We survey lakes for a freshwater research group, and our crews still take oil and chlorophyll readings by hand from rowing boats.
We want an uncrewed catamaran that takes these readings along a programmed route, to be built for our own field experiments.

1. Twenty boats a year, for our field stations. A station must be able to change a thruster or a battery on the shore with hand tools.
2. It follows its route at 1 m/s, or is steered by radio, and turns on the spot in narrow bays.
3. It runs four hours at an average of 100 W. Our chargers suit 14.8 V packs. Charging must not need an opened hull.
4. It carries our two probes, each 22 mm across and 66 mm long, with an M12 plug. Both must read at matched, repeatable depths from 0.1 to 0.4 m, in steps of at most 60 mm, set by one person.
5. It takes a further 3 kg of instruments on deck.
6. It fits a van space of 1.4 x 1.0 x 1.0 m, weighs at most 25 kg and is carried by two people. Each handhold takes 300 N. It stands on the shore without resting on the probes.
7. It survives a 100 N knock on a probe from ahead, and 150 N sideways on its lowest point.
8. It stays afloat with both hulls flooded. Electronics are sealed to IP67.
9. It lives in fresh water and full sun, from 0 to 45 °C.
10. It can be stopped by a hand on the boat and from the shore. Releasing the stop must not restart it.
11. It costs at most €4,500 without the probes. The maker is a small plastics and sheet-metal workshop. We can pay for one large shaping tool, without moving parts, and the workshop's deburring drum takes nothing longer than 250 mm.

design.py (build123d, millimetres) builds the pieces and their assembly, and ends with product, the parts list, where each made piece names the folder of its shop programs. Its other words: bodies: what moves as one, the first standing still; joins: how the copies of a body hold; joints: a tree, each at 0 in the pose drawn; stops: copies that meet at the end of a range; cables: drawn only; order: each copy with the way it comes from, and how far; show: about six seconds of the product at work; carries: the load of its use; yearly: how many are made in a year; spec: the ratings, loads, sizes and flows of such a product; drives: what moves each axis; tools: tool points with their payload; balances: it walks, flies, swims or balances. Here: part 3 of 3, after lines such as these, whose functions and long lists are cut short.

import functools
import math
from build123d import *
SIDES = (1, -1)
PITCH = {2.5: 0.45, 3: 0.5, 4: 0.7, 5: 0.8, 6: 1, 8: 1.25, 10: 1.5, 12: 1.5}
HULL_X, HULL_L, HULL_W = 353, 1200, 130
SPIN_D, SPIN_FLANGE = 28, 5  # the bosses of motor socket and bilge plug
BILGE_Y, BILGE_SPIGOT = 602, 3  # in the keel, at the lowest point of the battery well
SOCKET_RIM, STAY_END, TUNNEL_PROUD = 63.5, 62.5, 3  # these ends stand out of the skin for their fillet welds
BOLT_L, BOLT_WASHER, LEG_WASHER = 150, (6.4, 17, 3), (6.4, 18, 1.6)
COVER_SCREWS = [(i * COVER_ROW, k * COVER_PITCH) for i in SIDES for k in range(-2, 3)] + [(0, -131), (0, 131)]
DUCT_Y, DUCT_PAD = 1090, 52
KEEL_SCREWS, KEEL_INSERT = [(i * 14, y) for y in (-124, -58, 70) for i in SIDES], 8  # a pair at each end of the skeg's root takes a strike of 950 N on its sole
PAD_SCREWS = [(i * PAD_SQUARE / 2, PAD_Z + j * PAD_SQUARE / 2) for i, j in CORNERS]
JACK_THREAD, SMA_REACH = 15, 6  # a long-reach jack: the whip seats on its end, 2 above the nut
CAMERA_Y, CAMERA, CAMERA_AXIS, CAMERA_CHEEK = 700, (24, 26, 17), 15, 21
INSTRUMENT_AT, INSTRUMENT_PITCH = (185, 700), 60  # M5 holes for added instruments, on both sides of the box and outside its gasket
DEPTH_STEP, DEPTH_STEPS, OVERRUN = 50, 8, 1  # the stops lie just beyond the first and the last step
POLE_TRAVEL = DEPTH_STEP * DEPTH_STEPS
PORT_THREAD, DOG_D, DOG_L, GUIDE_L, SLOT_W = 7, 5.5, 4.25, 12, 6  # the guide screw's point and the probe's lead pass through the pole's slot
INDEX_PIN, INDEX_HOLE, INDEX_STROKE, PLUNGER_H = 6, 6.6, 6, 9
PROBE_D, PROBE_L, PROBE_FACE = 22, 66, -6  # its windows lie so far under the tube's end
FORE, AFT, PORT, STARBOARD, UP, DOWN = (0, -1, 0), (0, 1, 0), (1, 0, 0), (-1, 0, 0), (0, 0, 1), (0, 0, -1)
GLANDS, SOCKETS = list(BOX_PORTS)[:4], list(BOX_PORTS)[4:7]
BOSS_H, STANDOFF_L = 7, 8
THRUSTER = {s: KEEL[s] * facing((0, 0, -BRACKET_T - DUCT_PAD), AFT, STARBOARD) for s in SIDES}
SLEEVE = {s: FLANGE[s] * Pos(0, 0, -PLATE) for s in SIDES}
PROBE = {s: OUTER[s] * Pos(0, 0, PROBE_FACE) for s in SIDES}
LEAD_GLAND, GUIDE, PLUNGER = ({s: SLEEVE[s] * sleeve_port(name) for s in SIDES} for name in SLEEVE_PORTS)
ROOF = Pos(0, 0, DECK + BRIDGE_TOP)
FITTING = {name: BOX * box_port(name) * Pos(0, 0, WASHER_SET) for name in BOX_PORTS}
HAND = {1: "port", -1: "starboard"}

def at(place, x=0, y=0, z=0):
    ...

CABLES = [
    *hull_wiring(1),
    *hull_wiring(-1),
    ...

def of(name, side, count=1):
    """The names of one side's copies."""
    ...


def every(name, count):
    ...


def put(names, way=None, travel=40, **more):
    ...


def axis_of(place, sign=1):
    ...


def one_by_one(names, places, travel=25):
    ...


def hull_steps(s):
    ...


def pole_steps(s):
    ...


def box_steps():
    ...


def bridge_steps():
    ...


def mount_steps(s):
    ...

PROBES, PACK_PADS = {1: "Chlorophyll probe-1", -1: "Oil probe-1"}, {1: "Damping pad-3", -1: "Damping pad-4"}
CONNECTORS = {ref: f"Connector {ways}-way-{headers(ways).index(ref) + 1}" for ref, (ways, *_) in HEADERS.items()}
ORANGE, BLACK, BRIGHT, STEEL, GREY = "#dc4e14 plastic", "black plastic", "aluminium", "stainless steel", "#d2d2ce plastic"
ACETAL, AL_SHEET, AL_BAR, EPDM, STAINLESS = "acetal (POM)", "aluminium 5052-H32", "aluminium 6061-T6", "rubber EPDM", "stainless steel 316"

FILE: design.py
MADE = {
    ("HDPE", ORANGE): ["Port hull", "Starboard hull", "Aft tunnel", "Keel pad"],
    ("HDPE", BLACK): ["Hatch cover", "Hatch rim", "Socket liner", "Fore tunnel"],
    (ACETAL, BLACK): ["Sleeve"],
    ("PA12", BLACK): ["Probe guard"],
    ("ASA", GREY): ["Box"],
    (AL_SHEET, BRIGHT): ["Bridge", "Cradle", "Thruster bracket", "Skeg", "Box frame", "Board plate"],
    (AL_SHEET, "black paint"): ["Camera bracket", "Sleeve flange"],
    (AL_SHEET, "#f0c010 paint"): ["Stop bracket"],
    (AL_BAR, "black paint"): ["Mast"],
    (AL_BAR, BRIGHT): ["Bolt tube", "Outer tube", "Pole cap"],
    (STAINLESS, STEEL): ["Slip bush"],
    (EPDM, "black rubber"): ["Foot gasket"],
    ("foam", "black rubber"): ["Hatch seal", "Box gasket", "Damping pad"],  # closed-cell EPDM sponge, the pads self-adhesive
    ("foam", "#e8e8e4 plastic"): ["Fore bulkhead", "Aft bulkhead"],  # soft closed-cell EVA
    ("FR4", "green plastic"): ["Power board"],
}
FASTENERS = {  # stainless, the bridge bolts A4-80; screws in metal threads take thread lock, but for those of hatch covers and probes
    f"ISO4762 M6x{BOLT_L}": ["Bridge bolt"], "ISO4762 M6x25": ["Handle screw"],
    "ISO7380 M5x16": ["Panel screw", "Keel screw"], "ISO7380 M5x12": ["Flange screw"], "ISO7380 M4x16": ["Cover screw", "Mast screw", "Bracket screw", "Box screw"],
    "ISO7380 M4x8": ["Cradle screw"], "ISO7380 M4x6": ["Plate screw"], "ISO7380 M2.5x6": ["Logger screw"],
    "ISO7380 M3x6": ["Unit screw", "Camera screw", "Board screw"],
    "ISO10642 M4x20": ["Sleeve screw"], "ISO10642 M3x16": ["Duct screw"], "ISO4026 M4x8": ["Antenna screw"], "ISO4026 M3x8": ["Probe screw"],
    "ISO7040 M6": ["Handle nut"], "ISO7040 M5": ["Panel nut"], "ISO10511 M4": ["Bracket nut"], "ISO4035 M8": ["Sensor nut", "Penetrator nut", "Mast socket nut"],
    "ISO7089 M5": ["Keel washer"], "CLINCH M3": ["Clinch nut"],
    "STANDOFF M3x14": ["Stop post"], "STANDOFF M3x8": ["Board standoff"], "STANDOFF M2.5x8": ["Logger standoff"],
}


def thread(male, d, z0, z1, pitch=None, x=0):
    return {"male": male, "d": d, "pitch": pitch or PITCH[d], "from": [x, 0, z0], "to": [x, 0, z1]}


def bought(name, finish, material, grams, *threads):
    return {"bought": name, "finish": finish, "material": material, "grams": grams, **({"threads": list(threads)} if threads else {})}


THRUSTER_UNIT = "ducted underwater thruster, flooded brushless motor 14.8 V 350 W, 76 mm propeller of either hand"
PLUNGER_UNIT = "spring-loaded indexing plunger M10 x 1 with rest position, 6 mm pin"
BOUGHT = {
    "Leg nut": bought("full-height lock nut ISO 7040 M6, A4-80", "blackened steel", STAINLESS, 3, thread(False, 6, 0, 8)),
    "Leg washer": bought("large washer ISO 7093, 6.4 x 18 x 1.6", "blackened steel", STAINLESS, 2.8),
    "Bolt washer": bought("thick washer DIN 7349, 6.4 x 17 x 3", STEEL, STAINLESS, 4.6),
    "Slip washer": bought("stainless thrust washer with PTFE lining, ISO 6525, 16 x 30 x 1.5", "blackened steel", STAINLESS, 5),
    "Rim insert": {"bought": "INSERT M4x8"},
    "Ledge insert": {"bought": "INSERT M4x6"},
    "Guard insert": {"bought": "INSERT M3x4"},
    "Keel insert": bought("screw-in threaded insert M5 in M8, 8 long", STEEL, STAINLESS, 1.6, thread(True, KEEL_INSERT, 0, 8), thread(False, 5, 0, 8)),
    "Cover ring": bought("knurled compression limiter 4.3 x 6 x 9", STEEL, STAINLESS, 1),
    "Box limiter": bought("compression limiter 4.3 x 6 x 5", STEEL, STAINLESS, 0.55),
    **{name: {"bought": "GLAND M12", "finish": BLACK} for name in ("Box gland", "Sleeve gland")},
    **{name: bought("gland lock nut M12x1.5", BLACK, "PA6", 1, thread(False, 12, 0, 5)) for name in ("Gland nut", "Socket nut")},
    **{name: bought("two-part polyurethane pouring resin, rises to a rigid 30 g/l", "#e6d9a2 plastic", "polyurethane resin", grams)
       for name, grams in (("Bow foam", 215), ("Stern foam", 165))},
    "Drain bung": bought("beaded drain bung for a 20 mm hole", "black rubber", EPDM, 8),
    **{name: bought(f"sealed panel socket M12, {rating}", BLACK, "PA6", 14, thread(True, 12, 0, -11), thread(True, 12, 4, 13, 1))
       for name, rating in (("Harness socket", "8 poles, 2 A"), ("Box socket", "4 poles, 4 A"), ("Charge socket", "T-coded, shrouded contacts, 12 A"))},
    **{name: bought(f"sealed cable plug M12, {rating}", BLACK, "PA6", 14, thread(False, 12, 0, 8, 1))
       for name, rating in (("Harness plug", "8 poles, 2 A"), ("Box plug", "4 poles, 4 A"), ("Probe plug", "4 poles, 4 A, IP68"))},
    "Charge cap": bought("sealing cap M12", BLACK, "PA6", 2, thread(False, 12, 0, 8, 1)),
    "Mast socket": bought("sealed panel socket M8 with O-ring, 6 poles, 1.5 A", BLACK, "PA6", 5, thread(True, 8, 0, -11), thread(True, 8, 3, 11, 1)),
    "Mast plug": bought("sealed angled cable plug M8, 6 poles, 1.5 A", BLACK, "PA6", 6, thread(False, 8, 0, 8, 1)),
    "Motor boss": bought("spin-weld fitting with an M20 x 1.5 thread", ORANGE, "HDPE", 6, thread(False, 20, SPIN_FLANGE, -7, 1.5)),
    "Bilge boss": bought("short spin-weld fitting with an M20 x 1.5 thread", ORANGE, "HDPE", 5, thread(False, 20, SPIN_FLANGE, -BILGE_SPIGOT, 1.5)),
    "Bilge plug": bought("screw plug M20 x 1.5 with O-ring and hexagon socket, IP68", BLACK, "PA6", 5, thread(True, 20, 0, -SPIN_FLANGE - BILGE_SPIGOT, 1.5)),
    "Motor socket": bought("sealed panel socket M20 with O-ring, 3 poles, 30 A", BLACK, "PA6", 18, thread(True, 20, 0, -12, 1.5), thread(True, 18, 4, 14, 1)),
    "Thruster plug": bought("sealed angled cable plug, 3 poles, 30 A, IP68", BLACK, "PA6", 24, thread(False, 18, 0, 8, 1)),
    "Lead saddle": bought("weld-on snap-in saddle for a 6 mm cable", ORANGE, "HDPE", 1.5),
    "Socket block": bought("socket block for one MT60 and one 10-pole Mini-Fit plug", BLACK, "PA6", 15),
    "Motor plug": bought("motor plug MT60, 3 poles, 30 A", "#e8c020 plastic", "PA6", 6),
    "Loom plug": bought("latching plug Mini-Fit, 10 poles, 9 A", "#f0ece0 plastic", "PA6", 5),
    "Battery": bought("lithium-ion battery pack 14.8 V 20 Ah 40 A with protection board, thermistor and lifting loop", "#2456a8 plastic", "PVC", 1350),
    "Battery plug": bought("battery plug XT90, 90 A", "#e8c020 plastic", "PA6", 12),
    "Strap": {**bought("hook-and-loop battery strap 20 mm", BLACK, "nylon webbing", 6), "flexible": True},
    "Fuse block": bought("fuse block 32 V with 40 A, 10 A and 2 A fuses", BLACK, "PA6", 30),
    "Contactor": bought("contactor relay 70 A, coil 9 to 17 V 0.15 A", BLACK, "PA6", 45),
    "Speed controller": bought("reversible brushless speed controller 7 to 26 V 30 A, sensorless", "#2a4f9c paint", AL_BAR, 40),
    "Leak sensor": bought("conductive bilge leak sensor 5 V, M8", GREY, "PVC", 8, thread(True, 8, 0, -12)),
    "Thruster": bought(THRUSTER_UNIT, BLACK, "PC", 260,
                       *[{"male": False, "d": 3, "pitch": PITCH[3], "from": [x, DUCT_PAD, z], "to": [x, DUCT_PAD - 8, z]} for x, z in PAD_SCREWS]),
    **{name: bought(THRUSTER_UNIT, "#3f7fd6 plastic", "PC", 85) for name in ("Port propeller", "Starboard propeller")},
    "Handle": bought("bridge handle, 132 mm between M6 holes", "#e0352b plastic", "PA6-GF30", 60),
    "Whip": bought("rubber whip antenna, SMA", "#16182a plastic", "TPU", 10, thread(False, 6.35, 0, SMA_REACH, 0.7)),
    "Antenna jack": bought("sealed SMA bulkhead jack, 15 mm thread", "brass", "brass C360", 6, thread(True, 6.35, 0, -JACK_THREAD, 0.7)),
    "Jack nut": bought("SMA nut 1/4-36", "brass", "brass C360", 0.5, thread(False, 6.35, 0, 2, 0.7)),
    "Satellite antenna": bought("GNSS receiver with antenna and compass 5 V 0.5 W, 12 mm stud with a flat", BLACK, "ASA", 50),
    "Camera": bought("sealed USB camera 5 V 1 W", BLACK, AL_BAR, 25,
                     *[{"male": False, "d": 3, "pitch": PITCH[3], "from": [i * CAMERA[0] / 2, 0, 0], "to": [i * (CAMERA[0] / 2 - 6), 0, 0]} for i in SIDES]),
    "Camera penetrator": bought("potted cable penetrator M8 with O-ring", "black paint", AL_BAR, 3, thread(True, 8, 0, -10)),
    "Guide screw": bought("hexagon screw with dog point DIN 561 M8x12", "blackened steel", STAINLESS, 8, thread(True, 8, 0, DOG_L - GUIDE_L)),
    "Plunger": bought(PLUNGER_UNIT, "blackened steel", STAINLESS, 13, thread(True, 10, 0, -PORT_THREAD, 1)),

    "Plunger pin": bought(PLUNGER_UNIT, BLACK, STAINLESS, 10),
    **{name: bought(f"submersible {what} fluorescence sensor with thermistor, 9 to 24 V 0.3 W, RS-485", "#2b2d30 plastic", ACETAL, 70, thread(True, 12, PROBE_L, PROBE_L + 13, 1))
       for name, what in (("Chlorophyll probe", "chlorophyll"), ("Oil probe", "oil-in-water"))},
    **{name: bought("membrane breather vent M12", BLACK, "PA6", 4, thread(True, 12, 0, -10)) for name in ("Vent", "Hull vent")},
    "Stop button": bought("latching emergency stop button 22 mm with potted lead, IP67 front and back, 24 V 5 A", "#d01818 plastic", "PA6", 35, thread(True, 22, 0, -14, 1)),
    **{name: bought(f"sealing washer {bore} mm, 1.5 thick", "black rubber", EPDM, 0.3) for name, bore in (
        ("Bracket washer", 4), ("Gland washer", 12), ("Socket washer", 12), ("Switch washer", 16))},
    "Stop nut": bought("panel nut M22x1", BLACK, "PA6", 2, thread(False, 22, 0, 5, 1)),
    "Main switch": bought("latching push switch 16 mm, IP67, 24 V 5 A", STEEL, STAINLESS, 16, thread(True, 16, 0, -14, 1)),
    "Switch nut": bought("panel nut M16x1", STEEL, STAINLESS, 3, thread(False, 16, 0, 3, 1)),
    "Plate boss": bought("bond-on standoff M4 x 7 on a 20 mm base", STEEL, STAINLESS, 4, thread(False, 4, BOSS_H, 1)),
    "Logger": bought("single-board logging computer with cellular modem, 5 V 6 W", "#1f6b3a plastic", "FR4", 60),
    "Autopilot": bought("autopilot module with inertial sensors, 5 V 2 W", "#30343a plastic", "ABS", 40),
    "Radio": bought("control and telemetry radio module 868 MHz, 5 V 2 W", "#8a8f96 paint", AL_BAR, 20),
    **{f"Connector {ways}-way": bought(f"JST XH connector, {ways} poles, 3 A, side entry, with plug", "#f0ece0 plastic", "PA6", 0.3 * ways) for ways in (12, 8, 6, 4, 3, 2)},
}


def pairs(names, others, how):
    return [[name, other, how] for name in names for other in others]


def side_joins(s):
    hull = [f"{HAND[s].title()} hull-1"]
    return [
        *pairs(of("Drain bung", s), hull, "snap"),
        *pairs([of(name, s)[0] for name in ("Socket liner", "Fore tunnel", "Aft tunnel", "Keel pad", "Hatch rim", "Motor boss", "Bilge boss", "Lead saddle")], hull, "weld"),  # by hot gas, the bosses by spinning
        *pairs(of("Bow foam", s), of("Fore bulkhead", s), "glue"),  # the foam bonds by itself as it sets
        *pairs(of("Stern foam", s), of("Aft bulkhead", s), "glue"),
        *pairs(of("Rim insert", s, len(COVER_SCREWS)) + of("Ledge insert", s, 4), of("Hatch rim", s), "press"),  # these inserts are knurled, and melted in
        *pairs(of("Guard insert", s, 2), of("Probe guard", s), "press"),
        *pairs(of("Cover ring", s, len(COVER_SCREWS)), of("Hatch cover", s), "press"),
        *pairs(of("Clinch nut", s, 8) + of("Stop post", s, 2), of("Cradle", s), "press"),  # self-clinching: the sheet flows into a groove under the head
        *pairs(of("Strap", s, 2), of("Battery", s) + of("Cradle", s), "tie"),  # closed by hook and loop
        *pairs(of("Battery plug", s), of("Battery", s), "press"),  # plugged in by hand, and held by their sprung contacts
        *pairs(of("Motor plug", s) + of("Loom plug", s), of("Socket block", s), "press"),
        *pairs([PACK_PADS[s]], of("Battery", s), "glue"),
        *pairs(of("Skeg", s), of("Thruster bracket", s), "weld"),
        *pairs(of("Pole cap", s), of("Outer tube", s), "glue"),  # epoxy on anodised faces
    ]


def pole_joints(s):
    """Worked by hand from above, ashore or afloat: pull the plunger, lift or lower the pole by its cap, and let the plunger snap into a hole."""
    hand = HAND[s]
    return [
        {"name": f"{hand} plunger", "type": "slide", "on": "boat", "moves": f"{hand} plunger", "at": list(PLUNGER[s].position), "axis": list(axis_of(PLUNGER[s])), "range": [0, INDEX_STROKE]},
        {"name": f"{hand} pole", "type": "slide", "on": "boat", "moves": f"{hand} probe", "at": list(SLEEVE[s].position), "axis": list(UP), "range": [-OVERRUN, POLE_TRAVEL + OVERRUN],
         "after": {f"{hand} plunger": INDEX_STROKE}, "holds_by": of("Plunger pin", s) + of("Outer tube", s)},
    ]


def both(joint, value):
    return {f"{HAND[s]} {joint}": value for s in SIDES}


product = {
    "name": "Autonomous water-survey catamaran",
    "yearly": 20,
    "balances": True,  # it floats
    "pieces": {
        **{name: {"folder": name.lower().replace(" ", "_"), "material": material, "finish": finish} for (material, finish), names in MADE.items() for name in names},
        **{name: {"bought": standard, "finish": STEEL} for standard, names in FASTENERS.items() for name in names},
        **BOUGHT,
    },
    "bodies": {
        "boat": ["Bridge-1"],
        **{f"{HAND[s]} propeller": [f"{HAND[s].title()} propeller-1"] for s in SIDES},
        **{f"{HAND[s]} plunger": of("Plunger pin", s) for s in SIDES},
        **{f"{HAND[s]} probe": [PROBES[s], *[of(n, s)[0] for n in ("Outer tube", "Pole cap", "Probe plug", "Probe guard")],
                                *[c for n in ("Guard insert", "Probe screw") for c in of(n, s, 2)]] for s in SIDES},
    },
    "joins": [
        *side_joins(1),
        *side_joins(-1),
        *pairs(every("Plate boss", 4), ["Box-1"], "glue"),
        *pairs(every("Board standoff", 6) + every("Logger standoff", 4), ["Board plate-1"], "press"),  # self-clinching
        *pairs(CONNECTORS.values(), ["Power board-1"], "solder"),
        *pairs(["Board plate-1", "Autopilot-1"], ["Damping pad-1"], "glue"),
        *pairs(["Board plate-1", "Radio-1"], ["Damping pad-2"], "glue"),
    ],
    "joints": [
        *[{"name": f"{HAND[s]} thrust", "type": "hinge", "on": "boat", "moves": f"{HAND[s]} propeller", "at": list(THRUSTER[s].position), "axis": [0, -s, 0]} for s in SIDES],
        *pole_joints(1),
        *pole_joints(-1),
    ],
    "stops": [{"joint": f"{HAND[s]} pole", "at": end, "between": pair} for s in SIDES for end, pair in (
        (-OVERRUN, of("Pole cap", s) + ["Bridge-1"]), (POLE_TRAVEL + OVERRUN, of("Outer tube", s) + of("Guide screw", s)))],
    "drives": [{"joint": f"{HAND[s]} thrust", "by": of("Thruster", s) + [f"{HAND[s].title()} propeller-1"], "rated": 0.4, "peak": 0.5, "speed": 21000} for s in SIDES],
    "tools": [*[{"on": "Bridge-1", "at": list(at(ROOF, s * INSTRUMENT_AT[0], INSTRUMENT_AT[1])), "payload_kg": 1.5} for s in SIDES], *[{"on": PROBES[s], "at": list(PROBE[s].position), "payload_kg": 0.5} for s in SIDES]],
    "carries": [{"on": ["Bridge-1"], "newtons": 30}],
    "cables": CABLES,
    "order": [*bridge_steps(), *pole_steps(1), *pole_steps(-1), *box_steps(), *hull_steps(1), *hull_steps(-1), *mount_steps(1), *mount_steps(-1),
              *one_by_one(every("Box plug", 3), [FITTING[name] for name in SOCKETS], 15), put(every("Whip", 2), UP, 15)],
    "show": [
        {"move": both("thrust", 1440), "seconds": 2, "steady": True},
        {"move": {"port thrust": 2160, "starboard thrust": 720}, "seconds": 1.2, "steady": True},
        {"move": both("plunger", INDEX_STROKE), "seconds": 0.3},
        {"move": both("pole", POLE_TRAVEL), "seconds": 1.2},
        {"move": both("pole", 0), "seconds": 1},
        {"move": both("plunger", 0), "seconds": 0.3},
    ],
    "spec": {"grams": 18000, "size": [2 * (HULL_X + TUNNEL_PROUD) + HULL_W, HULL_L, None], "volts": 14.8, "watts": 100, "run_hours": 4, "ip": 67,
             "loads": [{"on": "Probe guard-1", "newtons": 100, "way": list(AFT)}, {"on": "Skeg-1", "newtons": 150, "way": list(PORT)}, {"on": "Handle-1", "newtons": 300, "way": list(UP)}]},
}
